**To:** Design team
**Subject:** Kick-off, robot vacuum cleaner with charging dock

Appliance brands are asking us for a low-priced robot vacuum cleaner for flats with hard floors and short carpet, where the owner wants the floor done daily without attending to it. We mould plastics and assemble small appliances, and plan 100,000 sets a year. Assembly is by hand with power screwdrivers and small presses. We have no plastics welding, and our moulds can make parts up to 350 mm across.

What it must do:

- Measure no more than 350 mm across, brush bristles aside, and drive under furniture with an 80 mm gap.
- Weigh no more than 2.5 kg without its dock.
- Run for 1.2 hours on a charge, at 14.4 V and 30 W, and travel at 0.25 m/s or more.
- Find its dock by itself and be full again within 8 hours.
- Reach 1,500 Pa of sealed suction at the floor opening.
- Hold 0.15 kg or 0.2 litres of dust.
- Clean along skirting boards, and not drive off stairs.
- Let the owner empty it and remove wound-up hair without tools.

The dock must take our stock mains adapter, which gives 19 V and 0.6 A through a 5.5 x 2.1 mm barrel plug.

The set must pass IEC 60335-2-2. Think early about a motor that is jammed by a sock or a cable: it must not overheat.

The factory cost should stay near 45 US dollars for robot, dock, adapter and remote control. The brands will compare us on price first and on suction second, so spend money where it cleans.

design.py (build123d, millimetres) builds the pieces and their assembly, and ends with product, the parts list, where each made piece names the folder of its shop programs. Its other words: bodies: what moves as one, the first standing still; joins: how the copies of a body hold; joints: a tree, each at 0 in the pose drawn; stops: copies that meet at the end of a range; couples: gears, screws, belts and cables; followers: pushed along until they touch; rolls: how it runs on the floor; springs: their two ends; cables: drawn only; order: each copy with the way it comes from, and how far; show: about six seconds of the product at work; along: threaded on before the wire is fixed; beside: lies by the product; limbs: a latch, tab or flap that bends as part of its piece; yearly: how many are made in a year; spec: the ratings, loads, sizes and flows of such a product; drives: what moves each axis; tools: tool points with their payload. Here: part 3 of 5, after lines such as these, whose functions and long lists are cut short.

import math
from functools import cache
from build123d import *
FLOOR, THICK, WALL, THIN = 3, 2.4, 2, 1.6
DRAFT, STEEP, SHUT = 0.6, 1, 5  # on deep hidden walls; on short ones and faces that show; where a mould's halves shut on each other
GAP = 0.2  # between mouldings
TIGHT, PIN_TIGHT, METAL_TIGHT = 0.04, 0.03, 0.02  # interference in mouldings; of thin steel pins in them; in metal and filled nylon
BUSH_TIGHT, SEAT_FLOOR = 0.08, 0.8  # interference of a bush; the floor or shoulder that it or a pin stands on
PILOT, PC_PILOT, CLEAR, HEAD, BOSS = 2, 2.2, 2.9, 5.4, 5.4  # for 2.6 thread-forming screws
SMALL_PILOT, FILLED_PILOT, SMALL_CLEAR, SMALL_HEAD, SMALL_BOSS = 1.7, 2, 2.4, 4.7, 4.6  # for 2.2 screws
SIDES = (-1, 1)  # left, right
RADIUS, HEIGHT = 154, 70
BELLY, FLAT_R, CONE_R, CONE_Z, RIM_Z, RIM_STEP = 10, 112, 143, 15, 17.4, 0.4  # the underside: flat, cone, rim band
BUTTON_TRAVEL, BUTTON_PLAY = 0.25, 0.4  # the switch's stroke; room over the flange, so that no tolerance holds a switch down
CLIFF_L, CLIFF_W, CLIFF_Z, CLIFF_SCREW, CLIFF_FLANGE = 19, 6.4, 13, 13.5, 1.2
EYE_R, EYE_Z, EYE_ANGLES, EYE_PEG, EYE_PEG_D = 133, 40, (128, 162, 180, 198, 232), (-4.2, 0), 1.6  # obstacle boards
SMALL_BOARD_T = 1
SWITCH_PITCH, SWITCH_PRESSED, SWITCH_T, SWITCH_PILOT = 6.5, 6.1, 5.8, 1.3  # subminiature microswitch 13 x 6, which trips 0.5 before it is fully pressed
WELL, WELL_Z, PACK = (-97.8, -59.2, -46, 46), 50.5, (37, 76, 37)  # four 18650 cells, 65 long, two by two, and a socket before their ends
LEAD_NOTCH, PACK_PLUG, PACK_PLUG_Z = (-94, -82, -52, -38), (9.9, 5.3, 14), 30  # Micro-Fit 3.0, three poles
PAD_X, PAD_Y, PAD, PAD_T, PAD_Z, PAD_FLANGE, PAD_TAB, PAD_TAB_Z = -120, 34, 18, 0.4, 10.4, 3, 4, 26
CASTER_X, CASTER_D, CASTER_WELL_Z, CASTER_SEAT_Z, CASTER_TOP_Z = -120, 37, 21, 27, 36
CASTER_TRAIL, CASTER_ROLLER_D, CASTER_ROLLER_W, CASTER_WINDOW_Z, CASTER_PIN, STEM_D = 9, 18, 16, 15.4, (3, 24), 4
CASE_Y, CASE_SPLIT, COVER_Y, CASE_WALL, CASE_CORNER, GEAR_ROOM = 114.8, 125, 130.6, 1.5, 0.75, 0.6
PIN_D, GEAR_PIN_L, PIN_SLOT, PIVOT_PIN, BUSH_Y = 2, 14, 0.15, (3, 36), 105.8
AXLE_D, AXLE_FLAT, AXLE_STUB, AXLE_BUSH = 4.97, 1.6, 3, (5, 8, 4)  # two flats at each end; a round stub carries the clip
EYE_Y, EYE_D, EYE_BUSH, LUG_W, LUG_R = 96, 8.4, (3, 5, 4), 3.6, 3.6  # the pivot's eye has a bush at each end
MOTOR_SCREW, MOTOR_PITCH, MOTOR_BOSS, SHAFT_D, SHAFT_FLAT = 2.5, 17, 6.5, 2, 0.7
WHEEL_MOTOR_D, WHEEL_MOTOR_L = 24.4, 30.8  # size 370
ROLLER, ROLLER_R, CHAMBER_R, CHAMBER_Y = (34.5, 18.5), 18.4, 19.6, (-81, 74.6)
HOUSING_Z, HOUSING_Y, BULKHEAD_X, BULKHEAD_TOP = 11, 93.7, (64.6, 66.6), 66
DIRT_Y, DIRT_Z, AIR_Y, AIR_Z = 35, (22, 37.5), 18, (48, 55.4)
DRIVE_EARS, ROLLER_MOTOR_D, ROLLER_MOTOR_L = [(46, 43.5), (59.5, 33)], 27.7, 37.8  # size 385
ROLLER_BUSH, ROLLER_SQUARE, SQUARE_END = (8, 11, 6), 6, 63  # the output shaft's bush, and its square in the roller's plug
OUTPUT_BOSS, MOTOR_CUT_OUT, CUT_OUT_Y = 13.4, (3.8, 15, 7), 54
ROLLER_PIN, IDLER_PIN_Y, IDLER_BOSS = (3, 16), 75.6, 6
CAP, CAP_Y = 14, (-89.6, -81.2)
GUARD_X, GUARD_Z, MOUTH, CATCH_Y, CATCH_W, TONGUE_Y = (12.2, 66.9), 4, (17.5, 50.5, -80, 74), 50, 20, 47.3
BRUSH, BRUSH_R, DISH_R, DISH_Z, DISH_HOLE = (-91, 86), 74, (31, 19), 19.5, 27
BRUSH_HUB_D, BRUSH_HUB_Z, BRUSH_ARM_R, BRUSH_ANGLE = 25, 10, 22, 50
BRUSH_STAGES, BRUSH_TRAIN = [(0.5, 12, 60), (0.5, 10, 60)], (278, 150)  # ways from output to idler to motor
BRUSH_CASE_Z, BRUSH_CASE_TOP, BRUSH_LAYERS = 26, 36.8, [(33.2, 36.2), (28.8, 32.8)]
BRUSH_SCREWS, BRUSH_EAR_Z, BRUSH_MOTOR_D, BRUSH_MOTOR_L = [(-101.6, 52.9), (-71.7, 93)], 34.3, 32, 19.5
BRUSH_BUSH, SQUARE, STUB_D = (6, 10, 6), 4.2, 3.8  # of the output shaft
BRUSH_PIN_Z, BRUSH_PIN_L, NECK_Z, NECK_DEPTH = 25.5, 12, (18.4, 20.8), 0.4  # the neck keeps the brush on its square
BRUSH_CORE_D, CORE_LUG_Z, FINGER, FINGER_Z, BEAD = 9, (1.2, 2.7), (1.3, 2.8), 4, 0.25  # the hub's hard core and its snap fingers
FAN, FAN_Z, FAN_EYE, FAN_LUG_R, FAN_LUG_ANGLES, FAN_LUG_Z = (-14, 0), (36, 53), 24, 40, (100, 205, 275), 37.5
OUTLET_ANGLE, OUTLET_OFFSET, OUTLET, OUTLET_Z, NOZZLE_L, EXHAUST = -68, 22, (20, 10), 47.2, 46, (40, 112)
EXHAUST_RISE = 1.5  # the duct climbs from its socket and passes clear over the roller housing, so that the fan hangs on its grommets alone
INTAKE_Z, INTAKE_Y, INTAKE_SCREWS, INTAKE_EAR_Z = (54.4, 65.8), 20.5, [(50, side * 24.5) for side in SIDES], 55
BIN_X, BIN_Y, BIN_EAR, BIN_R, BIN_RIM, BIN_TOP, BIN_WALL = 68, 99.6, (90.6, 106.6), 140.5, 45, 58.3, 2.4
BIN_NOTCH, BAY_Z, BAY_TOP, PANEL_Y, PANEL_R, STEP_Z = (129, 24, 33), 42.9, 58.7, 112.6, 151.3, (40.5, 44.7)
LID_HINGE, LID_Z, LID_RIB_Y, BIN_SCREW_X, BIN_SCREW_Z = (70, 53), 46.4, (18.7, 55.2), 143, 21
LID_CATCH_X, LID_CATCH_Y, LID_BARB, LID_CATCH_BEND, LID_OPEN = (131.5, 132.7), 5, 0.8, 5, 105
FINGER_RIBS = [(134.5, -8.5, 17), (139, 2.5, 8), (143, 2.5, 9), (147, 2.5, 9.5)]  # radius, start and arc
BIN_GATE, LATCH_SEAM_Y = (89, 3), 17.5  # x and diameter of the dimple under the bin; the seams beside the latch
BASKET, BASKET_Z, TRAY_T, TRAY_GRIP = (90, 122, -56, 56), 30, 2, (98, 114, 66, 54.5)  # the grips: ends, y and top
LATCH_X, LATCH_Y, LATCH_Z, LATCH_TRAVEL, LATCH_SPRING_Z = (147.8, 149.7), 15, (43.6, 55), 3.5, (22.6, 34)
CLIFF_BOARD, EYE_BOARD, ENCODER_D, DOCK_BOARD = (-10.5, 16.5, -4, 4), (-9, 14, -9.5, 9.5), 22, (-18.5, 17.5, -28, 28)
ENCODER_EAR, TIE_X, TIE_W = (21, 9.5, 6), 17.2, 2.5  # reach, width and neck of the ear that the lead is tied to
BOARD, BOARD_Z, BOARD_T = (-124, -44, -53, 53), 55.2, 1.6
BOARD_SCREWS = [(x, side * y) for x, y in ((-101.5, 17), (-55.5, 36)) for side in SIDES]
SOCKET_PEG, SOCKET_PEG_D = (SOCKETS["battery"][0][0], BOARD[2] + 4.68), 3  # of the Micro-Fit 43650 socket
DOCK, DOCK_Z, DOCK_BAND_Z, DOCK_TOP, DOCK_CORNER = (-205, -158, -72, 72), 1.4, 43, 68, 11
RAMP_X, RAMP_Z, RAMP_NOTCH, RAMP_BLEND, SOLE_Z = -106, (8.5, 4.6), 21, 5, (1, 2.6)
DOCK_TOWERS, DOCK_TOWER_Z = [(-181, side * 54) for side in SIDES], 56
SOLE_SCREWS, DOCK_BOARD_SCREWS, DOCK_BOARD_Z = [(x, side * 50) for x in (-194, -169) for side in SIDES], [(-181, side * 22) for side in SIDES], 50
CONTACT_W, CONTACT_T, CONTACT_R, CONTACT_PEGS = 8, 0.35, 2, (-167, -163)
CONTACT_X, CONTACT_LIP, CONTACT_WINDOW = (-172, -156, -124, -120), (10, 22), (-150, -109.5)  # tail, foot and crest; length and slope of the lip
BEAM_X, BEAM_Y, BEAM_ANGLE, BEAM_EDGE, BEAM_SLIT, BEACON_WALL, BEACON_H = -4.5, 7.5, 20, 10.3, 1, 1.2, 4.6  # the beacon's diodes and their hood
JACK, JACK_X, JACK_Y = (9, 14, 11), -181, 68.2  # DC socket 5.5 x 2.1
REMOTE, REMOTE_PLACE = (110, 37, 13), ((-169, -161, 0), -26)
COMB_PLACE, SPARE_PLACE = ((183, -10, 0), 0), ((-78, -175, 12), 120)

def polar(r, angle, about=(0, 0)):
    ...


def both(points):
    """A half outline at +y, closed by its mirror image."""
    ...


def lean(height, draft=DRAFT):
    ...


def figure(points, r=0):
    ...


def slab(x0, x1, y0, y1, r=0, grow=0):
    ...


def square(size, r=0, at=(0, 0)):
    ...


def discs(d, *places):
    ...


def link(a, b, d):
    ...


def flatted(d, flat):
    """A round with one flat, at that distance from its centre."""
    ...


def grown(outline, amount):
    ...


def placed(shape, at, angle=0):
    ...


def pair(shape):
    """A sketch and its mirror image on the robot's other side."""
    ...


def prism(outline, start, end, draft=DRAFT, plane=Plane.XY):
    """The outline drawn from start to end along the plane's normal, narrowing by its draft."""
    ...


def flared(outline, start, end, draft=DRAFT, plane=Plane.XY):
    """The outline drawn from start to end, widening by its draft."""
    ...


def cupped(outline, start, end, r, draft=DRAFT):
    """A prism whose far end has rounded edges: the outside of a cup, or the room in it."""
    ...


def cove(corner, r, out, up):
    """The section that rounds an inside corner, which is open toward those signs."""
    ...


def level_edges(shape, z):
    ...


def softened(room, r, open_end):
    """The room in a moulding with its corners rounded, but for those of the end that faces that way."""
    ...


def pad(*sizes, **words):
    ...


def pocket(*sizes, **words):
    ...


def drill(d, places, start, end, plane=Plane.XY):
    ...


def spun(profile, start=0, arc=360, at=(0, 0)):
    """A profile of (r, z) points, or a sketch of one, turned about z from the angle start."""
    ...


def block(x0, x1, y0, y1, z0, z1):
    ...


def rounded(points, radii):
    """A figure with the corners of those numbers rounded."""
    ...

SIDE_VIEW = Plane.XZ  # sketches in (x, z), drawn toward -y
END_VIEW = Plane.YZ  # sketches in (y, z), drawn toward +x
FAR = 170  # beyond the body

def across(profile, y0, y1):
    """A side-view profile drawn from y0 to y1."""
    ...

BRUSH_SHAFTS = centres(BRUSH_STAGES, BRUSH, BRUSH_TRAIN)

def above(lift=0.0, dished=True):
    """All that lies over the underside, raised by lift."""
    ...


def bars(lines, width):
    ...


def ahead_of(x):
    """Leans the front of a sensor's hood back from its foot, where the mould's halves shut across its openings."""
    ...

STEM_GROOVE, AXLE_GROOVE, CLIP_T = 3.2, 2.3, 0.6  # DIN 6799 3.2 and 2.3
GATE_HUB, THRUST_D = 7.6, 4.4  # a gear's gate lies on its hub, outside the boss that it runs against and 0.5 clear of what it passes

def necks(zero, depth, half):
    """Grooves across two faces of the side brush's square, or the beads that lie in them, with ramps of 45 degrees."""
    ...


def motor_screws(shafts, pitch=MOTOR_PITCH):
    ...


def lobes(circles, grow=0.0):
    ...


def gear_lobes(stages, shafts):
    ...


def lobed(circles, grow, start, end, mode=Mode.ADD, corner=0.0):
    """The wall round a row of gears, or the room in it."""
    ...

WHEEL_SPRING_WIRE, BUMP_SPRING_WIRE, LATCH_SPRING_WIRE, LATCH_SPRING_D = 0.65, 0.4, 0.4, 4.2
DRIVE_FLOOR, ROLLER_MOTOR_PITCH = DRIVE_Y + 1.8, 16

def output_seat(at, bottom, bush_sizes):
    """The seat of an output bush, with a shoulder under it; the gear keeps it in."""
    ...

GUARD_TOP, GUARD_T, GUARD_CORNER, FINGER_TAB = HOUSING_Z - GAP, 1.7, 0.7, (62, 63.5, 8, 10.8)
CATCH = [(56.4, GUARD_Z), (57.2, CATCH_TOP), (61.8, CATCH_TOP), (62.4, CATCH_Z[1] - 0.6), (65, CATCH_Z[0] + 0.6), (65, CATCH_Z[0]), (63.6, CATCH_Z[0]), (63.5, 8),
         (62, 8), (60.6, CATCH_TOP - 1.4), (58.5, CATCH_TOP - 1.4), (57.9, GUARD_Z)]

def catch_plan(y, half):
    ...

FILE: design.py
def make_roller_guard():
    x0, x1 = GUARD_X
    floor = GUARD_Z + GUARD_T
    outer = [(x0, GUARD_TOP), (x0 + 0.1, BELLY - 0.3), (MOUTH[0], GUARD_Z), (59, GUARD_Z), (x1 - 0.1, BELLY - 1), (x1, GUARD_TOP)]
    inner = [(x0 + 1.5, GUARD_TOP), (x0 + 1.6, BELLY + 0.4), (MOUTH[0] + 0.7, floor), (58.5, floor), (x1 - 1.7, BELLY), (x1 - 1.6, GUARD_TOP)]
    tongue = [(x0, GUARD_TOP), (x0, BELLY + FLOOR + 0.05), (x0 - 3.2, BELLY + FLOOR + 0.05), (x0 - 3.2, BELLY + FLOOR + 1.6), (x0 + 1.4, BELLY + FLOOR + 1.6), (x0 + 1.5, GUARD_TOP)]
    rear = ROLLER[0] + CHAMBER_R + GAP
    # A fence parts the dish in two and meets the channel's walls, so that all air comes through the mouth
    within = slab(0, rear, CHAMBER_Y[0] - 0.4, CHAMBER_Y[1] + GAP)
    beyond = slab(0, FAR, 1.5 - HOUSING_Y, HOUSING_Y - 1.5) - grown(within, 1.3)
    with BuildPart() as guard:
        pad(slab(0, FAR, -HOUSING_Y, HOUSING_Y), GUARD_TOP, GUARD_Z, STEEP)
        add(across(figure(outer), -FAR, FAR), mode=Mode.INTERSECT)
        for room in (within, beyond):
            add(softened(prism(room, GUARD_TOP, floor, STEEP), GUARD_CORNER, (0, 0, 1)) & across(figure(inner), -FAR, FAR), mode=Mode.SUBTRACT)
        pad(slab(ROLLER[0] - 6, ROLLER[0] + 6, CAP_Y[1] - 5, CAP_Y[1] - 3.4), floor, ROLLER[1] - CAP / 2 + 0.05, STEEP)  # holds the bearing cap up
        pocket(slab(*MOUTH, r=0.8), GUARD_TOP, GUARD_Z - 1, 0)
        pocket(pair(slab(57.8, FAR, CATCH_Y - 15, CATCH_Y + 15)), GUARD_TOP, GUARD_Z - 1, 0)
        for side in SIDES:
            add(across(figure(CATCH), -FAR, FAR) & catch_plan(side * CATCH_Y, 5.5))
            add(across(slab(*FINGER_TAB), side * CATCH_Y - CATCH_W / 2, side * CATCH_Y + CATCH_W / 2))  # finger tab
            add(across(figure(tongue), -FAR, FAR) & catch_plan(side * TONGUE_Y, 5.6))
    return guard.part


LIP = [(0, 0), (3, 0), (3, 1.2), (-0.7, 1.2), (-4.6, -4.4), (-3.9, -4.9)]  # from the mouth's rear edge
LIP_L = MOUTH[3] - MOUTH[2] - 2


def make_scraper_lip():
    with BuildPart() as lip:
        pad(figure(LIP), 0, LIP_L, 0)
    return lip.part


# ---------------------------------------------------------------- Side brush

BRUSH_LOBES = [*gear_lobes(BRUSH_STAGES, BRUSH_SHAFTS), (BRUSH_SHAFTS[-1], 11.8)]
BRUSH_BUSH_Z = BRUSH_CASE_Z - 3.5
BRUSH_SOCKET_TOP = BRUSH_BUSH_Z - SEAT_FLOOR - GAP - BRUSH_HUB_Z


def make_brush_gear_case():
    floor = BRUSH_CASE_Z + CASE_WALL
    with BuildPart() as case:
        lobed(BRUSH_LOBES, CASE_WALL, BRUSH_CASE_TOP, BRUSH_CASE_Z, corner=CASE_CORNER + CASE_WALL)
        for at, root in zip(BRUSH_SCREWS, BRUSH_SHAFTS[1::-1]):
            pad(link(at, root, 6.4), BRUSH_CASE_TOP, BRUSH_EAR_Z, STEEP)
        lobed(BRUSH_LOBES, 0, BRUSH_CASE_TOP, floor, Mode.SUBTRACT, CASE_CORNER)
        pad(discs(DISH_HOLE + 1.2, BRUSH), BRUSH_CASE_Z, DISH_Z + FLOOR, STEEP)  # a skirt that closes the chassis
        pocket(discs(DISH_HOLE - 2, BRUSH), DISH_Z + FLOOR, BRUSH_CASE_Z, STEEP)
        pad(discs(OUTPUT_BOSS, BRUSH), BRUSH_CASE_Z, BRUSH_BUSH_Z - SEAT_FLOOR, STEEP)
        roots = level_edges(case.part, BRUSH_CASE_Z).filter_by(lambda edge: math.dist(tuple(edge @ 0.5)[:2], BRUSH) < DISH_HOLE / 2 + 1)
        fillet(roots, CASE_CORNER)
        pad(discs(4.4, BRUSH_SHAFTS[1]), floor - 0.1, BRUSH_PIN_Z - SEAT_FLOOR, STEEP)
        pad(discs(OUTPUT_BOSS, BRUSH), floor, BRUSH_BUSH_Z + BRUSH_BUSH[2], 0)
        output_seat(BRUSH, BRUSH_BUSH_Z, BRUSH_BUSH)
        drill(PIN_D - PIN_TIGHT, BRUSH_SHAFTS[1:2], BRUSH_PIN_Z, floor)
        drill(CLEAR, BRUSH_SCREWS, BRUSH_EAR_Z, BRUSH_CASE_TOP)
    return case.part


def make_brush_gear_cover():
    top, thrust = BRUSH_CASE_TOP + THIN, BRUSH_LAYERS[0][1] + 0.2
    with BuildPart() as cover:
        pad(lobes(BRUSH_LOBES, CASE_WALL) + discs(6.4, *BRUSH_SCREWS), BRUSH_CASE_TOP, top, 0)
        pad(discs(THRUST_D, BRUSH_SHAFTS[1]), BRUSH_CASE_TOP, thrust, 0)
        drill(STUB_D, [BRUSH], BRUSH_CASE_TOP, top)
        drill(PIN_D + 0.05, BRUSH_SHAFTS[1:2], thrust, BRUSH_PIN_Z + BRUSH_PIN_L + 0.1)
        drill(MOTOR_BOSS, BRUSH_SHAFTS[2:], BRUSH_CASE_TOP, top)
        drill(MOTOR_SCREW + 0.3, motor_screws(BRUSH_SHAFTS), BRUSH_CASE_TOP, top)
        drill(CLEAR, BRUSH_SCREWS, BRUSH_CASE_TOP, top)
    return cover.part


BRUSH_ARM_Z, BRUSH_DROOP, BRUSH_ARMS, BRUSH_HUB_H, TUFT_ROOT, TUFT_SECTION = -3, 30, 3, 6, 6, (4, 2.2)
ARMS = [Rot(0, 0, k * 360 / BRUSH_ARMS) for k in range(BRUSH_ARMS)]
BRUSH_ARM = Plane((BRUSH_ARM_R, 0, BRUSH_ARM_Z), x_dir=(0, 1, 0), z_dir=(math.cos(math.radians(BRUSH_DROOP)), 0, -math.sin(math.radians(BRUSH_DROOP))))


@cache
def make_brush_core():
    """The hard middle of a side brush: a socket for the square, with two snap fingers, and lugs that key the soft hub."""
    (low, high), (thick, width), half = CORE_LUG_Z, FINGER, SQUARE / 2
    with BuildPart() as core:
        pad(discs(BRUSH_CORE_D), high, -0.5)
        pad(discs(BRUSH_CORE_D), high, BRUSH_SOCKET_TOP)
        for k in range(3):
            pad(placed(slab(-BRUSH_CORE_D, BRUSH_CORE_D, -1.5, 1.5), (0, 0), 60 * k), low, high, 0)
        pocket(square(SQUARE), BRUSH_SOCKET_TOP, 2.5, 0)
        add(flared(slab(-BRUSH_CORE_D, BRUSH_CORE_D, -half, half), FINGER_Z, BRUSH_SOCKET_TOP), mode=Mode.SUBTRACT)
        for side in SIDES:
            pad(slab(side * half, side * (half + thick), -width / 2, width / 2), FINGER_Z, BRUSH_SOCKET_TOP, 0)
        add(necks(BRUSH_HUB_Z, BEAD, width / 2))
    return core.part


def make_brush_hub():
    section = figure([(3.4, 0), (3.1, 2.3), (-3.1, 2.3), (-3.4, 0), (-3.1, -2.3), (3.1, -2.3)])
    w, h = TUFT_SECTION
    with BuildPart() as hub:
        add(spun(rounded([(0, 0), (BRUSH_HUB_D / 2 - 0.2, 0), (BRUSH_HUB_D / 2, BRUSH_HUB_H), (0, BRUSH_HUB_H)], {1: 2}), 60))
        arm = (prism(section, 0, -13, 0, BRUSH_ARM) & block(0, BRUSH_ARM_R, -FAR, FAR, -FAR, FAR)) - prism(slab(-w / 2, w / 2, -h / 2, h / 2), 0, -TUFT_ROOT, 0, BRUSH_ARM)
        add([turn * arm for turn in ARMS])
        pocket(discs(18.4), BRUSH_HUB_H, FINGER_Z, 2 * STEEP)
        drill(BRUSH_CORE_D - 2, [(0, 0)], 0, BRUSH_HUB_H)
        add(make_brush_core(), mode=Mode.SUBTRACT)
    return hub.part

def tuft(height):
    """A fan of bristles that leaves a hub's arm and curves out flat on a floor so far below the hub."""
    w, h = TUFT_SECTION
    strands, tip_w = 5, 8
    root = [BRUSH_ARM.from_local_coords((0, way * h / 2, 0)) for way in SIDES]
    with BuildSketch() as side:
        with BuildLine():
            for point, z in zip(root, (0.1 - height, 1.1 - height)):
                Bezier((point.X, point.Z), (point.X + (point.Z - z) / math.tan(math.radians(BRUSH_DROOP)), z + 0.3), (BRUSH_R - 0.2, z))
            Line(*[(p.X, p.Z) for p in root])
            Line((BRUSH_R - 0.2, 0.1 - height), (BRUSH_R - 0.2, 1.1 - height))
        make_face()
    with BuildPart() as bristles:
        pad(figure(both([(BRUSH_ARM_R - 2, w / 2), (BRUSH_ARM_R + 2, w / 2), (BRUSH_R, tip_w / 2)])), -2 * height, 0, 0)
        for k in range(1, strands):
            share = k / strands - 0.5
            pocket(figure([(BRUSH_ARM_R + 8, share * (w + 0.5)), (BRUSH_R, share * tip_w - 0.3), (BRUSH_R, share * tip_w + 0.3)]), -2 * height, 0, 0)
        add(across(side.sketch, -tip_w, tip_w), mode=Mode.INTERSECT)
        pad(slab(-w / 2, w / 2, -h / 2, h / 2), 0, -TUFT_ROOT, 0, BRUSH_ARM)
    return bristles.part


def make_brush_tuft():
    return tuft(BRUSH_HUB_Z)


def make_spare_tuft():
    return tuft(SPARE_PLACE[0][2] + 0.1)


# ---------------------------------------------------------------- Ducts

INTAKE_X, GASKET_T = BULKHEAD_X[0] - 1.3, 2


def intake_plan(inset):
    return discs(2 * (17 - inset), FAN) + figure(both([(FAN[0], 17 - inset), (BULKHEAD_X[1], INTAKE_Y - inset)]))


def intake_way():
    low, high, nose = INTAKE_Z[0] + THIN, INTAKE_Z[1] - THIN, FAN[0] - 17
    side = figure([(nose, low + 0.6), (nose, high - 0.9), (BULKHEAD_X[1], high), (BULKHEAD_X[1], AIR_Z[0] - 0.3), (60, AIR_Z[0] - 0.2), (33, low)])
    return softened(prism(intake_plan(THIN + 0.2), 0, HEIGHT, 0) & across(side, -FAR, FAR), THIN / 2, (1, 0, 0))


def make_intake_duct():
    side = figure([(-FAR, INTAKE_Z[0]), (-FAR, HEIGHT), (INTAKE_X, HEIGHT), (INTAKE_X, AIR_Z[0] - 1.9), (59.5, AIR_Z[0] - 1.9), (32.5, INTAKE_Z[0])])
    with BuildPart() as duct:
        pad(intake_plan(0), INTAKE_Z[1], AIR_Z[0] - 3)
        add(across(side, -FAR, FAR), mode=Mode.INTERSECT)
        pad(link(*INTAKE_SCREWS, 7), INTAKE_EAR_Z, INTAKE_EAR_Z + WALL, 0)
        add(intake_way(), mode=Mode.SUBTRACT)
        drill(FAN_EYE, [FAN], INTAKE_Z[0], INTAKE_Z[0] + 3)
        drill(CLEAR, INTAKE_SCREWS, INTAKE_EAR_Z, INTAKE_EAR_Z + WALL)
    return duct.part


def make_exhaust_duct():
    (w, h), length, socket = OUTLET, EXHAUST[1] - EXHAUST[0], NOZZLE_L - EXHAUST[0]
    flare = lean(length - socket)
    nozzle, on_nozzle = slab(-w / 2, w / 2, -h / 2, h / 2, 1.5, 0.05), Plane.XY.rotated((EXHAUST_RISE, 0, 0))
    with BuildPart() as duct:
        pad(slab(-w / 2, w / 2, -h / 2, h / 2, 3, flare + 1.4), length, 0)
        pocket(slab(-w / 2, w / 2, -h / 2, h / 2, 1.6, flare - 0.3), length, socket - 1)
        add(flared(nozzle, socket, -1, EXHAUST_RISE + DRAFT, on_nozzle), mode=Mode.SUBTRACT)  # the nozzle's end seats on the socket's slanted floor
    return duct.part


def gasket(outline, *windows, thickness=GASKET_T):
    """Soft foam, about 8 kPa at the 30 % that it is squeezed."""
    with BuildPart() as foam:
        pad(outline, 0, thickness, 0)
        for window in windows:
            pocket(window, 0, thickness, 0)
    return foam.part


def make_fan_gasket():
    return gasket(discs(FAN_EYE + 8), discs(FAN_EYE))


def make_duct_gasket():
    mouth = (-AIR_Y, AIR_Y, AIR_Z[0], INTAKE_Z[1] - 3)
    return gasket(slab(*mouth, r=2, grow=3.1), slab(*mouth, r=1))


def make_bin_gasket():
    return gasket(slab(-DIRT_Y, DIRT_Y, DIRT_Z[0], AIR_Z[1], 3, 3.1), slab(-DIRT_Y, DIRT_Y, *DIRT_Z, r=3), slab(-AIR_Y, AIR_Y, *AIR_Z, r=2), thickness=2.5)


# ---------------------------------------------------------------- Dust bin

LEDGE, REBATE, RUNNER_Y, LID_PIN = 2, 1.2, BIN_Y + 3.6, (1.5, 8)
LID_PIN_Y = RUNNER_Y - LID_PIN[1]


@cache
def bin_plan(inset=0.0):
    x, narrow, wide = BIN_NOTCH
    notch = rounded(both([(FAR, wide + 35), (x + 8, wide), (x, narrow)]), {2: 6, 3: 6})
    return (discs(2 * (BIN_R - inset)) & slab(BIN_X + inset, FAR, inset - BIN_Y, BIN_Y - inset)) - grown(notch, inset)


@cache
def tub(inset=0.0):
    return prism(bin_plan(inset), BIN_RIM, BELLY - 1) & above(inset, False)


def make_bin():
    x, z = LID_HINGE
    under = BIN_RIM - LEDGE
    lid_stop = figure([(x - 4.7, under), (x - 1.5, under), (x - 1.5, BIN_RIM), (x - 2.4, BIN_RIM), (x - 2.5, z), (x - 4.6, z)]) - placed(slab(-1.9, 9, -9, 9), LID_HINGE, LID_OPEN)
    with BuildPart() as body:
        pad(pair(slab(BIN_X, BIN_EAR[0] - 1, BIN_Y - 1, RUNNER_Y)), under, BIN_RIM, 0)  # runners
        pad(discs(2 * PANEL_R + 0.3) & slab(100, FAR, -BIN_Y, BIN_Y), under, BIN_RIM, 0)  # the ledge behind the panel
        pocket(slab(LATCH_X[0] - 1.6, FAR, -19, 19) - slab(0, LATCH_X[0] - GAP, -10, 10), under, BIN_RIM, 0)
        pad(discs(BOSS + 0.4, (BIN_SCREW_X, 0)), under, BIN_SCREW_Z + THIN)
        pad(pair(slab(BIN_SCREW_X, LATCH_X[0] - GAP, 8, 10)), under, LATCH_SPRING_Z[1] - 2)  # behind the latch
        pad(pair(slab(BIN_SCREW_X - 2, LATCH_X[0] - 0.05, 7.6, 9.6)), BIN_RIM, BIN_TOP - 3.5, 0.5)  # take the thrust of the latch's hook
        pocket(slab(BIN_NOTCH[0] + 0.8, LID_CATCH_X[1] + GAP, -LID_CATCH_Y - 1.2, LID_CATCH_Y + 1.2), under, BIN_RIM, 0)  # for the lid's catch
        for side in SIDES:  # hinge lugs, and stops that the open lid leans on
            add(across(lid_stop, side * (HOUSING_Y + 1.8), side * RUNNER_Y))
            add(across(discs(5, LID_HINGE) + figure([(x - 2.6, under), (x + 2.6, under), (x + 2.5, z), (x - 2.5, z)]), side * (BIN_Y + 0.3), side * RUNNER_Y))
        add(tub())
        add([spun(cove((BIN_R, under), LEDGE / 2, 1, -1), start, 27) for start in (-43, 16)])  # under the ledge
        add(softened(tub(BIN_WALL), BIN_WALL / 2, (0, 0, 1)), mode=Mode.SUBTRACT)
        pocket(bin_plan(REBATE), BIN_RIM, BIN_RIM - TRAY_T, 0)  # the filter tray lies in this
        pocket(slab(-DIRT_Y, DIRT_Y, *DIRT_Z, r=3), BIN_X - 1, BIN_X + 3, 0, END_VIEW)
        drill(PC_PILOT, [(BIN_SCREW_X, 0)], BIN_SCREW_Z, BIN_RIM)
        drill(BIN_GATE[1], [(BIN_GATE[0], 0)], BELLY, BELLY + 0.3)  # a dimple sinks the gate's mark
        for side in SIDES:
            drill(LID_PIN[0] + 0.1, [LID_HINGE], side * BIN_Y, side * FAR, SIDE_VIEW)
    return body.part


LID_ROOF, LID_BARB_Z = BIN_TOP - BIN_WALL, BIN_RIM - LEDGE


def catch_flanks():
    """The lid's catch is widest at the lid's rim, and its flanks lean both ways from there."""
    half = LID_CATCH_Y + lean(LID_ROOF - LID_Z, SHUT)
    flank = [(half - lean(abs(z - LID_Z), SHUT), z) for z in (LID_BARB_Z - 3, LID_Z, BIN_TOP + 1)]
    return prism(figure([*flank, *[(-y, z) for y, z in reversed(flank)]]), BIN_X, FAR, 0, END_VIEW)


def make_bin_lid():
    (x0, x1), slant = LID_CATCH_X, lean(BIN_TOP - LID_BARB_Z)
    catch = [(BIN_NOTCH[0] - 1, BIN_TOP), (BIN_NOTCH[0] - 1, LID_Z), (BIN_NOTCH[0], LID_Z), (BIN_NOTCH[0] + slant, LID_ROOF), (x0 - slant, LID_ROOF),
             (x0, LID_BARB_Z - 2.5), (x1 - 0.3, LID_BARB_Z - 2.5), (x1 + LID_BARB, LID_BARB_Z - 0.5), (x1 + LID_BARB, LID_BARB_Z), (x1, LID_BARB_Z), (x1 - slant, BIN_TOP)]
    with BuildPart() as lid:
        pad(bin_plan(), LID_Z, BIN_TOP)
        add(softened(prism(bin_plan(BIN_WALL), LID_Z, LID_ROOF), BIN_WALL / 2, (0, 0, -1)), mode=Mode.SUBTRACT)
        pad(bin_plan(1) & pair(slab(BIN_X, LID_HINGE[0] + 2.4, LID_PIN_Y - 1.5, FAR)), LID_ROOF, LID_Z)  # hold the hinge's pins
        pad(bars([((BASKET[0] - 1, side * y), (BASKET[1] + 1, side * y)) for y in LID_RIB_Y for side in SIDES], 1.5), LID_ROOF, LID_Z)  # hold the filters down
        add(across(figure(catch), -FAR, FAR) & catch_flanks())
        pocket(slab(-AIR_Y, AIR_Y, *AIR_Z, r=2), BIN_X - 1, BIN_X + 5, 0, END_VIEW)
        for side in SIDES:
            drill(LID_PIN[0] - 0.01, [LID_HINGE], side * FAR, side * LID_PIN_Y, SIDE_VIEW)
    return lid.part


def make_lid_gasket():
    """Lies over the joint of bin and filter tray, under the lid's rim."""
    return gasket(bin_plan(), bin_plan(3.6))


def make_filter_tray():
    x0, x1, y0, y1 = BASKET
    front, rear, y, top = TRAY_GRIP
    bays, bar = 6, 2
    pitch = (y1 - y0 - bar) / bays
    with BuildPart() as tray:
        pad(bin_plan(REBATE + GAP), BIN_RIM, BIN_RIM - TRAY_T, 0)
        pad(slab(*BASKET, r=3, grow=TRAY_T + GAP), BIN_RIM, BASKET_Z)
        fillet(tray.faces().filter_by(Plane.XY).sort_by(Axis.Z)[1].inner_wires()[0].edges(), TRAY_T / 2)
        pad(pair(link((front, y), (rear, y), TRAY_T)), BIN_RIM, top, STEEP)  # by these the tray is tilted out, rear first, with its filters in it
        pocket(slab(*BASKET, r=1.5, grow=GAP), BIN_RIM, BASKET_Z + TRAY_T)
        for k in range(bays):
            pocket(slab(x0 + bar, x1 - bar, y0 + bar + k * pitch, y0 + (k + 1) * pitch, 1), BASKET_Z, BASKET_Z + TRAY_T, 0)
    return tray.part


MESH_T, FOAM_T, PLEAT_H = 0.3, 4, 10


def make_filter_mesh():
    with BuildPart() as mesh:
        pad(slab(*BASKET, r=1.5), 0, MESH_T, 0)
    return mesh.part


def make_filter_foam():
    with BuildPart() as foam:
        pad(slab(*BASKET, r=2, grow=-0.1), 0, FOAM_T, 0)
    return foam.part


def make_pleated_filter():
    x0, x1, y0, y1 = BASKET
    folds = 36
    crest = [(y0 + 1 + k * (y1 - y0 - 2) / folds, 0.4 + k % 2 * (PLEAT_H - 2.2)) for k in range(folds + 1)]
    with BuildPart() as element:  # its foam edge seals in the basket and is drawn squeezed
        pad(slab(*BASKET, r=1.6, grow=0.1) - slab(*BASKET, grow=-1.5), 0, PLEAT_H, 0)
        pad(figure([*crest, *[(y, z + 1.4) for y, z in reversed(crest)]]), x0 + 1, x1 - 1, 0, END_VIEW)
    return element.part


FLAP_T, FLAP_TOP, FLAP_H = 0.5, 42.5, 22.5


def make_inlet_flap():
    with BuildPart() as flap:
        pad(slab(-DIRT_Y - 2, DIRT_Y + 2, -FLAP_H, 0, 2), 0, FLAP_T, 0)
    return flap.part


def panel_room():
    return spun([(0, 0), (PANEL_R - 0.1, 0), (PANEL_R + 0.45, BIN_TOP + 1), (0, BIN_TOP + 1)], 180)


def make_bin_panel():
    plan = figure(both([(FAR, PANEL_Y), (103.1, PANEL_Y), BIN_EAR]))
    skin = [(0, 0), (RADIUS + 0.17, 0), (RADIUS - 0.22, STEP_Z[0]), (RADIUS - 0.75, STEP_Z[1]), (RADIUS - 0.9, BIN_TOP), (0, BIN_TOP)]
    screw, spring_x = (BIN_SCREW_X, 0), sum(LATCH_X) / 2
    low, high = LATCH_Z
    with BuildPart() as panel:
        # Guides and spring seat of the latch
        pad(pair(slab(LATCH_X[0] - 1.2, FAR, LATCH_Y + 1.65, LATCH_Y + 3.8)), CONE_Z, BIN_TOP - 1, 0.5)
        pad(pair(slab(LATCH_X[1] - 0.1, FAR, LATCH_Y + 0.2, LATCH_Y + 3)), CONE_Z, BIN_TOP - 1, 0.5)
        pad(pair(slab(spring_x - 2, FAR, LATCH_SPRING_D / 2 + 0.1, LATCH_SPRING_D / 2 + 1.5)), CONE_Z, LATCH_SPRING_Z[0] + 4)
        pad(slab(BIN_SCREW_X, FAR, -0.8, 0.8) + discs(HEAD + 4, screw), BELLY, LATCH_SPRING_Z[0])
        pad(pair(figure([(90.6, BIN_Y + 0.3), (90.6, 106.7), (104, 113), (105, 111.2), (92.4, 105.4), (92.4, BIN_Y + 0.3)])), BELLY, BAY_Z - 1)
        add(above(1, False) & prism(discs(2 * PANEL_R + 2), 0, HEIGHT, 0), mode=Mode.INTERSECT)
        add((spun(skin, 180) & above(0, False)) - softened(panel_room() & above(WALL, False), WALL / 2, (0, 0, 1)))
        add(prism(plan, 0, HEIGHT, 0.5), mode=Mode.INTERSECT)
        for r, start, arc in FINGER_RIBS:
            ribs = [spun(figure([(r - 0.6, 1), (r - 0.4, -0.5), (r + 0.4, -0.5), (r + 0.6, 1)]), angle, arc) for angle in {start, -start - arc}]
            add([rib.moved(Pos(0, 0, BELLY + (r - FLAT_R) * (CONE_Z - BELLY) / (CONE_R - FLAT_R))) for rib in ribs])
        add(prism(bin_plan(), BIN_RIM, 0), mode=Mode.SUBTRACT)
        pocket(slab(-LATCH_Y, LATCH_Y, low - LATCH_TRAVEL - GAP, high, 1), LATCH_X[1], FAR, 0, END_VIEW)
        add(prism(pair(slab(PANEL_R - 5, FAR, LATCH_SEAM_Y - 0.2, LATCH_SEAM_Y + 0.2)), 0, HEIGHT, 0) - spun([(max(x - 0.3, 0), z) for x, z in skin], 180), mode=Mode.SUBTRACT)
        pocket(discs(HEAD + 1, screw), BELLY, BIN_SCREW_Z)
        drill(CLEAR, [screw], BELLY, BIN_RIM)
    return panel.part


HOOK_Z, HOOK_X, HOOK_LAND = BAY_TOP + 2.4, 150.75, 0.4


def make_bin_latch():
    """Drawn in (y, z, x)."""
    (x0, x1), (low, high), foot = LATCH_X, LATCH_Z, LATCH_SPRING_Z[1]
    with BuildPart() as latch:
        pad(slab(-LATCH_Y, LATCH_Y, low - 0.3, high + 0.3, 1, -0.3), x1, RADIUS, STEEP)
        add(across(discs(2 * (RADIUS - 0.4)), -FAR, FAR).rotate(Axis.Y, 90), mode=Mode.INTERSECT)
        pocket(link((-LATCH_Y + 2, low + 3), (LATCH_Y - 2, low + 3), 1.4), RADIUS, RADIUS - 1.4, 0)  # for the thumb
        # Slider, spring tongue and hook
        pad(slab(-LATCH_Y - 1.7, LATCH_Y + 1.7, foot, BAY_TOP - 1.2, 1) + slab(-1.3, 1.3, foot - 3, foot), x0, x1, 0)
        hook = figure([(BAY_TOP - 2, x0), (BAY_TOP - 0.4, x0), (HOOK_Z, HOOK_X - HOOK_LAND), (HOOK_Z, HOOK_X), (BAY_TOP - 2, HOOK_X)])
        pad(hook, -8, 8, 0, END_VIEW)
        pocket(slab(-LATCH_Y + 2, LATCH_Y - 2, low + 1.6, high - 1.6, 1), x0, x1 + 0.8, 0)
    return latch.part


# ---------------------------------------------------------------- Dock

DOCK_DRAFT = 2.5
DOCK_INSET = lean(DOCK_BAND_Z - DOCK_Z, DOCK_DRAFT)
DOCK_CAP_Z = DOCK_TOP - WALL


def tower_plan(inset):
    return slab(*DOCK, r=DOCK_CORNER - inset, grow=-inset)


def ramp_plan(inset):
    return slab(DOCK[0] + DOCK_CORNER, RAMP_X, *DOCK[2:], r=8 - inset, grow=-inset) - slab(CASTER_X - RAMP_NOTCH, 0, -RAMP_NOTCH, RAMP_NOTCH, 12 + inset, inset)


def ramp_blend(inset):
    """A cove that runs along the tower's foot and round its front corners."""
    low, r = RAMP_Z[0] - 1, RAMP_BLEND + inset
    wall = DOCK_CORNER - lean(low + RAMP_BLEND - DOCK_Z, DOCK_DRAFT) - 0.1
    centre, (x, y) = (wall + RAMP_BLEND, low + RAMP_BLEND + 0.3), (DOCK[1] - DOCK_CORNER, DOCK[3] - DOCK_CORNER)
    cove = slab(1, centre[0], low - inset - 0.5, centre[1]) - discs(2 * r, centre)
    with BuildPart() as blend:
        add(across(placed(cove, (x, 0)), -y, y))
        add([spun(cove, start, 90, (x, side * y)) for side, start in zip(SIDES, (-90, 0))])
    return blend.part


def dock_body(inset):
    slope = figure([(DOCK[0], 0), (0, 0), (RAMP_X, RAMP_Z[1] - inset), (DOCK[1] - 2, RAMP_Z[0] - inset), (DOCK[0], RAMP_Z[0] - inset)])
    with BuildPart() as body:
        pad(ramp_plan(inset), DOCK_Z, RAMP_Z[0] + 1, DOCK_DRAFT)
        add(across(slope, -FAR, FAR), mode=Mode.INTERSECT)
        if inset:
            add(softened(body.part, inset / 2, (0, 0, -1)), mode=Mode.REPLACE)
        tower = tower_plan(inset), DOCK_Z, DOCK_BAND_Z - inset
        add(cupped(*tower, inset / 2, DOCK_DRAFT) if inset else prism(*tower, DOCK_DRAFT))
        add(ramp_blend(inset) & prism(ramp_plan(inset), DOCK_Z, DOCK_BAND_Z, DOCK_DRAFT))
    return body.part


def make_dock_housing():
    deck, sole_boss = DOCK_BAND_Z - 1.8, SOLE_Z[1] + 2.6
    with BuildPart() as housing:
        add(dock_body(0) - dock_body(1.8))
        # Lip for the band, bosses and clamps for the contacts
        pad(tower_plan(DOCK_INSET + THIN + GAP) - tower_plan(DOCK_INSET + THIN + 1.4), DOCK_BAND_Z, DOCK_BAND_Z + 1.5, 0)
        pad(discs(HEAD + 4.2, *DOCK_TOWERS), DOCK_BAND_Z, DOCK_TOWER_Z)
        add([spun(cove((HEAD / 2 + 2.1, DOCK_BAND_Z), THIN / 2, 1, 1), at=at) for at in DOCK_TOWERS])
        pad(discs(SMALL_BOSS, *DOCK_BOARD_SCREWS), DOCK_BAND_Z, DOCK_BOARD_Z)
        pad(discs(BOSS + 1.2, *SOLE_SCREWS), deck, sole_boss)
        pad(pair(slab(DOCK[1] - 1.1, DOCK[1] + 0.3, PAD_Y - 5, PAD_Y + 5)), RAMP_Z[0] + 0.3, SOLE_Z[1] + CONTACT_T)
        pad(slab(JACK_X - 0.8, JACK_X + 0.8, JACK_Y - 9, DOCK[3] - 1.9), deck, SOLE_Z[1] + JACK[2])  # holds the socket down
        pocket(discs(HEAD + 1, *DOCK_TOWERS), deck, DOCK_TOWER_Z - THIN)
        pocket(discs(3.6, *SOLE_SCREWS), DOCK_BAND_Z, sole_boss + 9)
        drill(PILOT, SOLE_SCREWS, sole_boss, sole_boss + 9)
        drill(CLEAR, DOCK_TOWERS, deck, DOCK_TOWER_Z)
        drill(SMALL_PILOT, DOCK_BOARD_SCREWS, deck, DOCK_BOARD_Z)
        pocket(pair(slab(JACK_X - 5, JACK_X + 5, 34, 42, 2)), deck, DOCK_BAND_Z, 0)  # ways for the leads
        pocket(pair(slab(*CONTACT_WINDOW, PAD_Y - CONTACT_W / 2 - 0.5, PAD_Y + CONTACT_W / 2 + 0.5, 1)), DOCK_Z, RAMP_Z[0], 0)
        pocket(slab(JACK_X - JACK[0] / 2, JACK_X + JACK[0] / 2, DOCK[3] - 5, DOCK[3] + 2, grow=1.2), DOCK_Z, SOLE_Z[1] + JACK[2] + 1)
    return housing.part


def make_dock_band():
    with BuildPart() as band:
        pad(tower_plan(DOCK_INSET), DOCK_BAND_Z, DOCK_CAP_Z, STEEP)
        pocket(tower_plan(DOCK_INSET + THIN), DOCK_BAND_Z, DOCK_CAP_Z, STEEP)
    return band.part


def make_dock_cap():
    inset = DOCK_INSET + lean(DOCK_CAP_Z - DOCK_BAND_Z, STEEP)
    with BuildPart() as cap:
        pad(tower_plan(inset), DOCK_CAP_Z, DOCK_TOP, 0)
        fillet(cap.edges().group_by(Axis.Z)[-1], 1.2)
        pad(tower_plan(inset + THIN + GAP) - tower_plan(inset + THIN + 1.4), DOCK_CAP_Z, DOCK_CAP_Z - 1.5, 0)
        pad(discs(BOSS + 0.4, *DOCK_TOWERS), DOCK_CAP_Z, DOCK_TOWER_Z, 2 * STEEP)
        drill(PILOT, DOCK_TOWERS, DOCK_TOWER_Z, DOCK_CAP_Z)
    return cap.part


def make_dock_sole():
    low, high = SOLE_Z
    jack = slab(JACK_X - JACK[0] / 2, JACK_X + JACK[0] / 2, JACK_Y - JACK[1], JACK_Y, grow=0.05)
    with BuildPart() as sole:
        pad(tower_plan(WALL) + ramp_plan(WALL), low, high, 0)
        pad(discs(HEAD + 2.6, *SOLE_SCREWS), high, high + 2.6, 0)
        pad(discs(PIN_D, *[(x, side * PAD_Y) for x in CONTACT_PEGS for side in SIDES]), high, high + 1.5, 0)
        pad(grown(jack, 1.4) - jack, high, high + 3, 0)
        drill(HEAD, SOLE_SCREWS, low, high + 1)
        drill(CLEAR, SOLE_SCREWS, low, high + 2.6)
    return sole.part


def beacon_room(inset):
    """The plan of the beacon's hood, which widens toward the robot."""
    back, front = BEAM_X - 3.2, DOCK_BOARD[1]
    return grown(figure(both([(back, BEAM_Y + 4.6), (BEAM_X + 7, BEAM_Y + 7.6), (front, DOCK_BOARD[3] - 1)])), -inset)


def beacon_ways():
    """The middle beam passes two slits; each side beam is cut off straight ahead by the edge of its opening."""
    front, half, slit_x = DOCK_BOARD[1], 2.4, BEAM_X + 7.5
    end = front - BEACON_WALL - lean(BEACON_H / 2, SHUT)
    tunnel = slab(BEAM_X - 2, slit_x, -half, half) + slab(slit_x + BEACON_WALL, end, -half, half)
    chambers = beacon_room(BEACON_WALL) & pair(slab(-FAR, end, half + BEACON_WALL, FAR))
    with BuildPart() as ways:
        for room in (*tunnel.faces(), *chambers.faces()):
            add(softened(prism(room, 0, BEACON_H), BEACON_WALL / 2, (0, 0, -1)))
        pad(slab(0, front + 1, -BEAM_SLIT / 2, BEAM_SLIT / 2) + pair(slab(front - 2, front + 1, BEAM_EDGE, DOCK_BOARD[3] - 5)), 0, BEACON_H)
    return ways.part


def make_beacon_hood():
    ears = [(0, y) for x, y in DOCK_BOARD_SCREWS]
    with BuildPart() as hood:
        pad(beacon_room(0), 0, BEACON_H + BEACON_WALL)
        pad(link(*ears, 5.4), 0, BEACON_WALL, 0)
        add([beacon_ways(), ahead_of(DOCK_BOARD[1])], mode=Mode.SUBTRACT)
        drill(SMALL_CLEAR, ears, 0, BEACON_WALL)
    return hood.part


# The leaf is drawn as a docked robot presses it. Its first two bends are each formed 4.5 degrees steeper, so that its free crest lies level
# and 2.5 higher, and the tip of its lip 1.2 below the pads
CONTACT_RISE = PAD_Z + 0.04 - CONTACT_T - SOLE_Z[1]
CONTACT_SLOPE = round(math.degrees(math.atan2(CONTACT_RISE, CONTACT_X[2] - CONTACT_X[1])), 2)
CONTACT_BENDS = (CONTACT_SLOPE, -CONTACT_SLOPE, -CONTACT_LIP[1])


def contact_line():
    """The underside of a dock contact in side view, with sharp corners: a long leaf, and a shallow lip toward the robot."""
    tail, foot, *crest = CONTACT_X
    return [(tail, 0), (foot, 0), *[(x, CONTACT_RISE) for x in crest], polar(CONTACT_LIP[0], -CONTACT_LIP[1], (crest[1], CONTACT_RISE))]


def make_dock_contact():
    t, r, under = CONTACT_T, CONTACT_R, contact_line()
    shifts = (0, -lean(t, CONTACT_SLOPE / 2), -lean(t, CONTACT_SLOPE / 2), lean(t, CONTACT_LIP[1] / 2))
    over = [(x + dx, z + t) for (x, z), dx in zip(under, shifts)] + [polar(t, 90 - CONTACT_LIP[1], under[-1])]
    with BuildPart() as leaf:
        add(across(rounded([*under, *reversed(over)], {1: r + t, 2: r, 3: r, 6: r + t, 7: r + t, 8: r}), -CONTACT_W / 2, CONTACT_W / 2))
        drill(PIN_D + 0.1, [(x, 0) for x in CONTACT_PEGS], 0, t)
    return leaf.part


COMB_T, COMB_TUFT_Z, COMB_TUFTS, COMB_TUFT = 6, 2.5, (3.5, 9, 14.5, 20), (2.4, 6, 25)


def make_comb():
    blade = [(0, 0), (23.5, 0), (35, 20), (35, 44), (36.5, 46), (39, 44), (40, 16), (42, 16), (43, 48), (37, 56), (26, 59), (1, 59), (3, 22), (0, 18)]
    with BuildPart() as comb:
        pad(figure(blade), 0, 3, 0)
        for k in range(5):  # teeth
            pad(link((2.6 + 5.4 * k, 57), (2.6 + 5.4 * k, 74), 2.6), 0, 3, 0)
        pad(slab(0.1, 23.4, 0.1, 8), 3, COMB_T - 1, 0)
        pad(figure([(34, 30), (39.5, 36), (39.5, 46), (34, 46)]), 0, 1.2, 0)
        pocket(figure([(5, 11), (26, 11), (32, 21), (32, 53), (25, 56), (4, 56)]), 3, 2, 10)
        drill(COMB_TUFT[0] - TIGHT, [(x, COMB_TUFT_Z) for x in COMB_TUFTS], 0, -COMB_TUFT[1], SIDE_VIEW)
    return comb.part


def make_comb_tuft():
    d, root, length = COMB_TUFT
    with BuildPart() as bristles:
        add(spun([(0, -root), (d / 2, -root), (d / 2, 0), (d / 2 + 0.4, length), (0, length)]))
    return bristles.part


# ---------------------------------------------------------------- Bare boards


def board(outline, thickness, d, holes):
    with BuildPart() as bare:
        pad(outline, 0, thickness, 0)
        drill(d, holes, 0, thickness)
    return bare.part


def make_main_board():
    return board(slab(*BOARD, r=3) - discs(SOCKET_PEG_D, SOCKET_PEG), BOARD_T, CLEAR, BOARD_SCREWS)


def make_cliff_board():
    return board(slab(*CLIFF_BOARD, r=3), SMALL_BOARD_T, SMALL_CLEAR, [(CLIFF_SCREW, 0)])


def make_obstacle_board():
    return board(slab(*EYE_BOARD, r=1) - discs(EYE_PEG_D + 0.1, EYE_PEG), SMALL_BOARD_T, SMALL_CLEAR, [(0, 0)])


MOTOR_TABS, TAB_HOLE, ENCODER_HOLE, REAR_BOSS = [(side * 8, 0) for side in SIDES], 2.1, 4, (6.4, 1)  # the board stands off the can, on its rear boss


def make_encoder_board():
    reach, width, neck = ENCODER_EAR
    ear = slab(0, reach, -width / 2, width / 2, 1) - pair(slab(TIE_X - 2.1, TIE_X + 2.1, neck / 2, width, 1))
    return board(discs(ENCODER_D) + ear - discs(ENCODER_HOLE), SMALL_BOARD_T, TAB_HOLE, MOTOR_TABS)


def make_dock_board():
    return board(slab(*DOCK_BOARD, r=2), BOARD_T, SMALL_CLEAR, [(0, y) for x, y in DOCK_BOARD_SCREWS])


# ---------------------------------------------------------------- Bought parts


def pan_head(d, head, height, length, point):
    with BuildPart() as screw:
        add(spun([(0, -length), (point[0] / 2, -length), (d / 2, point[1] - length), (d / 2, 0), (head / 2, 0), (head / 2, 0.55 * height), (0.33 * head, height), (0, height)]))
        for angle in (0, 90):
            pocket(placed(slab(-0.27 * head, 0.27 * head, -0.3, 0.3), (0, 0), angle), height, 0.4 * height, 0)
    return screw.part


def make_screw():
    return pan_head(2.6, 4.9, 2.16, 9.5, (0.5, 2.1))


def make_long_screw():
    return pan_head(2.6, 4.9, 2.16, 12, (0.5, 2.1))


def make_weight_screw():
    return pan_head(2.6, 4.9, 2.16, 28, (0.5, 2.1))


def make_small_screw():
    return pan_head(2.2, 4.2, 1.83, 8, (0.4, 1.8))


def make_switch_screw():
    return pan_head(1.7, 3.2, 1.41, 12, (0.3, 1.4))


def make_motor_screw():
    return pan_head(MOTOR_SCREW, 5, 2.1, 4, (1.9, 0.3))


def dowel(d, length):
    with BuildPart() as pin:
        pad(discs(d), 0, length, 0)
        chamfer(pin.edges().filter_by(GeomType.CIRCLE), d / 10)
    return pin.part


def make_gear_pin():
    return dowel(PIN_D, GEAR_PIN_L)


def make_brush_pin():
    return dowel(PIN_D, BRUSH_PIN_L)


def make_pivot_pin():
    return dowel(*PIVOT_PIN)  # drawn without the knurl at its outer end


def make_roller_pin():
    return dowel(*ROLLER_PIN)


def make_caster_pin():
    return dowel(*CASTER_PIN)


def make_lid_pin():
    return dowel(*LID_PIN)  # drawn without the knurl at its inner end


def bush(inside, outside, length):
    r0, r1, c = inside / 2 + 0.015, outside / 2, 0.2
    with BuildPart() as sleeve:
        add(spun([(r0 + c, 0), (r1 - c, 0), (r1, c), (r1, length - c), (r1 - c, length), (r0 + c, length), (r0, length - c), (r0, c)]))
    return sleeve.part


def make_axle_bush():
    return bush(*AXLE_BUSH)


def make_pivot_bush():
    return bush(*EYE_BUSH)


def make_roller_bush():
    return bush(*ROLLER_BUSH)


def make_brush_bush():
    return bush(*BRUSH_BUSH)


def make_end_bush():
    return bush(3, 6, 4)


def ring(inside, outside, height):
    with BuildPart() as washer:
        pad(discs(outside) - discs(inside), 0, height, 0)
    return washer.part


def make_washer():
    return ring(2.7, 6, 0.5)


def make_encoder_magnet():
    return ring(SHAFT_D + 0.04, 12, 2)


def e_clip(groove_d, outside):
    throat = 0.42 * groove_d
    with BuildPart() as clip:
        pad(discs(outside) - discs(groove_d) - figure(both([(0, throat), (0.3 * groove_d, throat), (0.57 * outside, 0.37 * outside)])), 0, CLIP_T, 0)
    return clip.part


def make_caster_clip():
    return e_clip(STEM_GROOVE, 7)


def make_axle_clip():
    return e_clip(AXLE_GROOVE, 6)


def make_grommet():
    with BuildPart() as grommet:
        add(spun(rounded([(2, -3), (4.5, -3), (4.5, -1.5), (3, -1.5), (3, 0), (4.5, 0), (4.5, 1.5), (2, 1.5)], {1: 0.6, 6: 0.6})))
    return grommet.part


def make_cable_tie():
    """Drawn round an encoder board's ear and the lead on it, with its head beside the motor."""
    half, top = ENCODER_EAR[2] / 2, SMALL_BOARD_T + 1.3
    with BuildPart() as tie:
        pad(slab(-half, half, 0, top, 1, 1) - slab(-half, half, 0, top), TIE_X - TIE_W / 2, TIE_X + TIE_W / 2, 0, END_VIEW)
        pad(slab(TIE_X - 2.35, TIE_X + 2.35, -2.5, 2.5, 1), -0.5, -4.1, 0)
    return tie.part


def make_thermal_switch():
    """Lies against the front of the roller motor's can, and opens its lead when that is hot."""
    thick, length, width = MOTOR_CUT_OUT
    with BuildPart() as case:
        pad(slab(-ROLLER_MOTOR_D / 2, -ROLLER_MOTOR_D / 2 - thick, -width / 2, width / 2, 1), -length / 2, length / 2, 0)
    return case.part


def make_motor_tie():
    """Drawn round the roller motor and its cut-out."""
    r, (thick, length, width) = ROLLER_MOTOR_D / 2, MOTOR_CUT_OUT
    flank = [(-r - thick, width / 2), polar(r, 130), (0, 0)]
    held = discs(2 * r) + figure(both(flank))
    with BuildPart() as tie:
        pad(grown(held, 1) - held, -TIE_W / 2, TIE_W / 2, 0)
        pad(slab(-r - thick - 0.5, -r - thick - 4.1, -2.5, 2.5, 1), -2.35, 2.35, 0)
    return tie.part


def make_foot():
    with BuildPart() as foot:
        pad(discs(8), 0, -1, 30)
    return foot.part


def motor_can(d, length, boss, pitch, shaft, tabs, boss_h=1.5):
    """A brushed motor with its face on z = 0 and its can toward -z."""
    with BuildPart() as can:
        add(spun(rounded([(0, 0), (d / 2, 0), (d / 2, 3 - length), (d / 2 - 0.4, 3 - length), (d / 2 - 0.4, -length), (0, -length)], {1: 0.8})))
        pad(discs(boss - 0.1), 0, boss_h, 0)
        pad(discs(REAR_BOSS[0]), -length, -length - REAR_BOSS[1], 0)
        for x, y in MOTOR_TABS:
            pad(slab(x - 0.2, x + 0.2, -1, 1), -length, -length - tabs, 0)
        drill(shaft + 0.04, [(0, 0)], 2, -length - 2)
        drill(MOTOR_SCREW, [(side * pitch / 2, 0) for side in SIDES], 0, -3.5)
    return can.part


def motor_shaft(d, flat, back, front):
    """With a flat for its pinion; the knurl beside the flat isn't drawn"""
    with BuildPart() as shaft:
        pad(discs(d), -back, 1.7, 0)
        pad(flatted(d, flat), 1.7, front, 0)
    return shaft.part


def make_wheel_motor():
    return motor_can(WHEEL_MOTOR_D, WHEEL_MOTOR_L, MOTOR_BOSS, MOTOR_PITCH, SHAFT_D, 3.5)


def make_wheel_motor_shaft():
    return motor_shaft(SHAFT_D, SHAFT_FLAT, WHEEL_MOTOR_L + 6, 5.2)


def make_roller_motor():
    return motor_can(ROLLER_MOTOR_D, ROLLER_MOTOR_L, 10.1, ROLLER_MOTOR_PITCH, 2.3, 4, 2)


def make_roller_motor_shaft():
    return motor_shaft(2.3, 0.85, ROLLER_MOTOR_L, 12)


def make_brush_motor():
    return motor_can(BRUSH_MOTOR_D, BRUSH_MOTOR_L, MOTOR_BOSS, MOTOR_PITCH, SHAFT_D, 2)


def make_brush_motor_shaft():
    return motor_shaft(SHAFT_D, SHAFT_FLAT, BRUSH_MOTOR_L, 5.2)


OUTLET_PLANE = Plane((*polar(OUTLET_OFFSET, OUTLET_ANGLE + 90), OUTLET_Z), x_dir=(*polar(1, OUTLET_ANGLE + 90), 0), z_dir=(*polar(1, OUTLET_ANGLE), 0))

def make_fan():
    (low, high), (w, h) = FAN_Z, OUTLET
    volute = polar(2.5, OUTLET_ANGLE + 120)
    with BuildPart() as case:
        pad(discs(61, volute), low, high, 0)
        pad(slab(-w / 2, w / 2, -h / 2, h / 2, 1.5), 0, NOZZLE_L, 0, OUTLET_PLANE)
        for angle in FAN_LUG_ANGLES:
            pad(link(polar(20, angle), polar(FAN_LUG_R, angle), 10), FAN_LUG_Z - 1.5, FAN_LUG_Z, 0)
        pad(discs(32), low, low - 13, 0)  # the motor and its driver
        pocket(discs(58, volute), low + 1.5, high - 1.5, 0)
        pocket(slab(-w / 2, w / 2, -h / 2, h / 2, 0.5, -1), 0, NOZZLE_L, 0, OUTLET_PLANE)
        drill(FAN_EYE, [(0, 0)], high - 2, high)
        drill(3.04, [(0, 0)], low - 11, low + 2)
        drill(6, [polar(FAN_LUG_R, angle) for angle in FAN_LUG_ANGLES], FAN_LUG_Z - 1.5, FAN_LUG_Z)
    return case.part


def make_fan_impeller():
    low, high, blades = FAN_Z[0] + 2, FAN_Z[1] - 2, 9
    blade = figure([polar(10, 0), polar(18, 18), polar(25, 42), polar(25, 45.5), polar(17.6, 22), polar(10, 6)])
    with BuildPart() as impeller:
        pad(discs(51), low, low + 1.2, 0)
        pad(Sketch([placed(blade, (0, 0), k * 360 / blades).face() for k in range(blades)]), low, high, 0)
        pad(discs(10), low, low + 6, 15)
        pad(discs(3), low, FAN_Z[0] - 11, 0)
    return impeller.part


PLUG_DEPTH = 9.5


def plug_section(grow):
    w, h, z = PACK_PLUG[0] / 2, PACK_PLUG[1] / 2, PACK_PLUG_Z - BELLY - WALL
    return slab(-w, w, z - h, z + h, grow=grow)


def make_battery():
    w, length, h = PACK
    with BuildPart() as pack:
        add(across(slab(-w / 2, w / 2, 0, h, 9), -length / 2, length / 2))
        chamfer(pack.faces().filter_by(Axis.Y).edges(), 1)
        pocket(plug_section(-PIN_TIGHT / 2), length / 2, length / 2 - PLUG_DEPTH, 0, SIDE_VIEW)  # its socket
    return pack.part


def make_battery_plug():
    with BuildPart() as housing:
        pad(plug_section(0), PACK[1] / 2 - PLUG_DEPTH, PACK[1] / 2 - PLUG_DEPTH + PACK_PLUG[2], 0, SIDE_VIEW)
    return housing.part


LEVER_HINGE, LEVER_L, LEVER_LIFT, LEVER_SWING = (-5.4, 5.3), 10.8, 12.5, 10.5


def make_microswitch():
    middle = SWITCH_T / 2
    with BuildPart() as case:
        pad(slab(-6.4, 6.4, -1.5, 5, 0.4), 0, SWITCH_T, 0)
        for x in (-5.08, 0, 5.08):
            pad(slab(x - 0.25, x + 0.25, -5, -1.5), middle - 0.6, middle + 0.6, 0)
        drill(PIN_D, [(side * SWITCH_PITCH / 2, 0) for side in SIDES], 0, SWITCH_T)
        for z in (0, SWITCH_T - 1.2):
            pad(discs(1.6, LEVER_HINGE), z, z + 1.2, 0)
        drill(0.9, [LEVER_HINGE], 0.4, SWITCH_T - 0.4)
    return case.part


def make_microswitch_lever():
    with BuildPart() as lever:
        pad(discs(0.8, LEVER_HINGE), 0.5, SWITCH_T - 0.5, 0)
        pad(placed(slab(0, LEVER_L, -0.15, 0.15), LEVER_HINGE, LEVER_LIFT), SWITCH_T / 2 - 1.6, SWITCH_T / 2 + 1.6, 0)
    return lever.part


def make_tact_switch():
    with BuildPart() as case:
        pad(square(6), 0, 3.5, 0)
        for side in SIDES:
            pad(slab(-4.5, 4.5, side * 1.9, side * 2.6), 0, 0.3, 0)
        drill(3.6, [(0, 0)], 2.7 - BUTTON_TRAVEL, 3.5)
    return case.part


def make_tact_plunger():
    with BuildPart() as plunger:
        pad(discs(3.5), 2.7, 7, 0)
    return plunger.part


ROCKER_PIVOT, ROCKER_TILT = 0.75, 11


def make_power_switch():
    with BuildPart() as case:
        pad(slab(-7.5, 7.5, -5.25, 5.25, 1), 0, 1.5, 0)
        pad(slab(-6.6, 6.6, -4.1, 4.1), 0, -10.5, 0)
        add(across(figure([(6.55, -THIN), (7.2, -THIN - 0.1), (6.55, -6.8), (-6.55, -6.8), (-7.2, -THIN - 0.1), (-6.55, -THIN)]), -1.9, 1.9))  # snap wedges
        for x in (0, 5):
            pad(slab(x - 0.4, x + 0.4, -1.4, 1.4), -10.5, -16.5, 0)
        pocket(slab(-5.6, 5.6, -3.4, 3.4), 2, -4, 0)
        drill(1.3, [(0, ROCKER_PIVOT)], -3.85, 3.85, SIDE_VIEW)
    return case.part


def make_power_rocker():
    r = 5.4
    with BuildPart() as rocker:
        add(across(placed(discs(2 * r) & figure([(0, 1), (r, 2), (r, -2), (-r, -2), (-r, 2)]), (0, ROCKER_PIVOT), -ROCKER_TILT), -3.25, 3.25))
        add(across(discs(1.2, (0, ROCKER_PIVOT)), -3.8, 3.8))
    return rocker.part


def make_dc_socket():
    w, length, h = JACK
    with BuildPart() as socket:
        pad(slab(-w / 2, w / 2, -length, 0), 0, h, 0)
        for side in SIDES:  # solder lugs
            pad(slab(side * 1.2, side * 3.2, -length - 3, -length), 5, 5.4, 0)
        pocket(discs(6.3, (0, 6.5)) - discs(2, (0, 6.5)), 0, 10, 0, SIDE_VIEW)
    return socket.part


def make_remote():
    length, width, height = REMOTE
    ring_x, keys = -27, [(x, side * 9.5) for x in (-45, -7, 5) for side in SIDES]
    with BuildPart() as remote:
        pad(slab(-length / 2, length / 2, -width / 2, width / 2, 7), 0, height, 0)
        fillet(remote.edges().group_by(Axis.Z)[0], 6)
        fillet(remote.edges().group_by(Axis.Z)[-1], 1)
        add(across(discs(220, (-18, -106.5)), -width, width), mode=Mode.SUBTRACT)  # the finger's hollow
        pad(discs(29, (ring_x, 0)) - discs(14.6, (ring_x, 0)), height, height + 1, 0)
        pad(discs(13, (ring_x, 0)) + discs(9, *keys), height, height + 1.2, 20)
    return remote.part
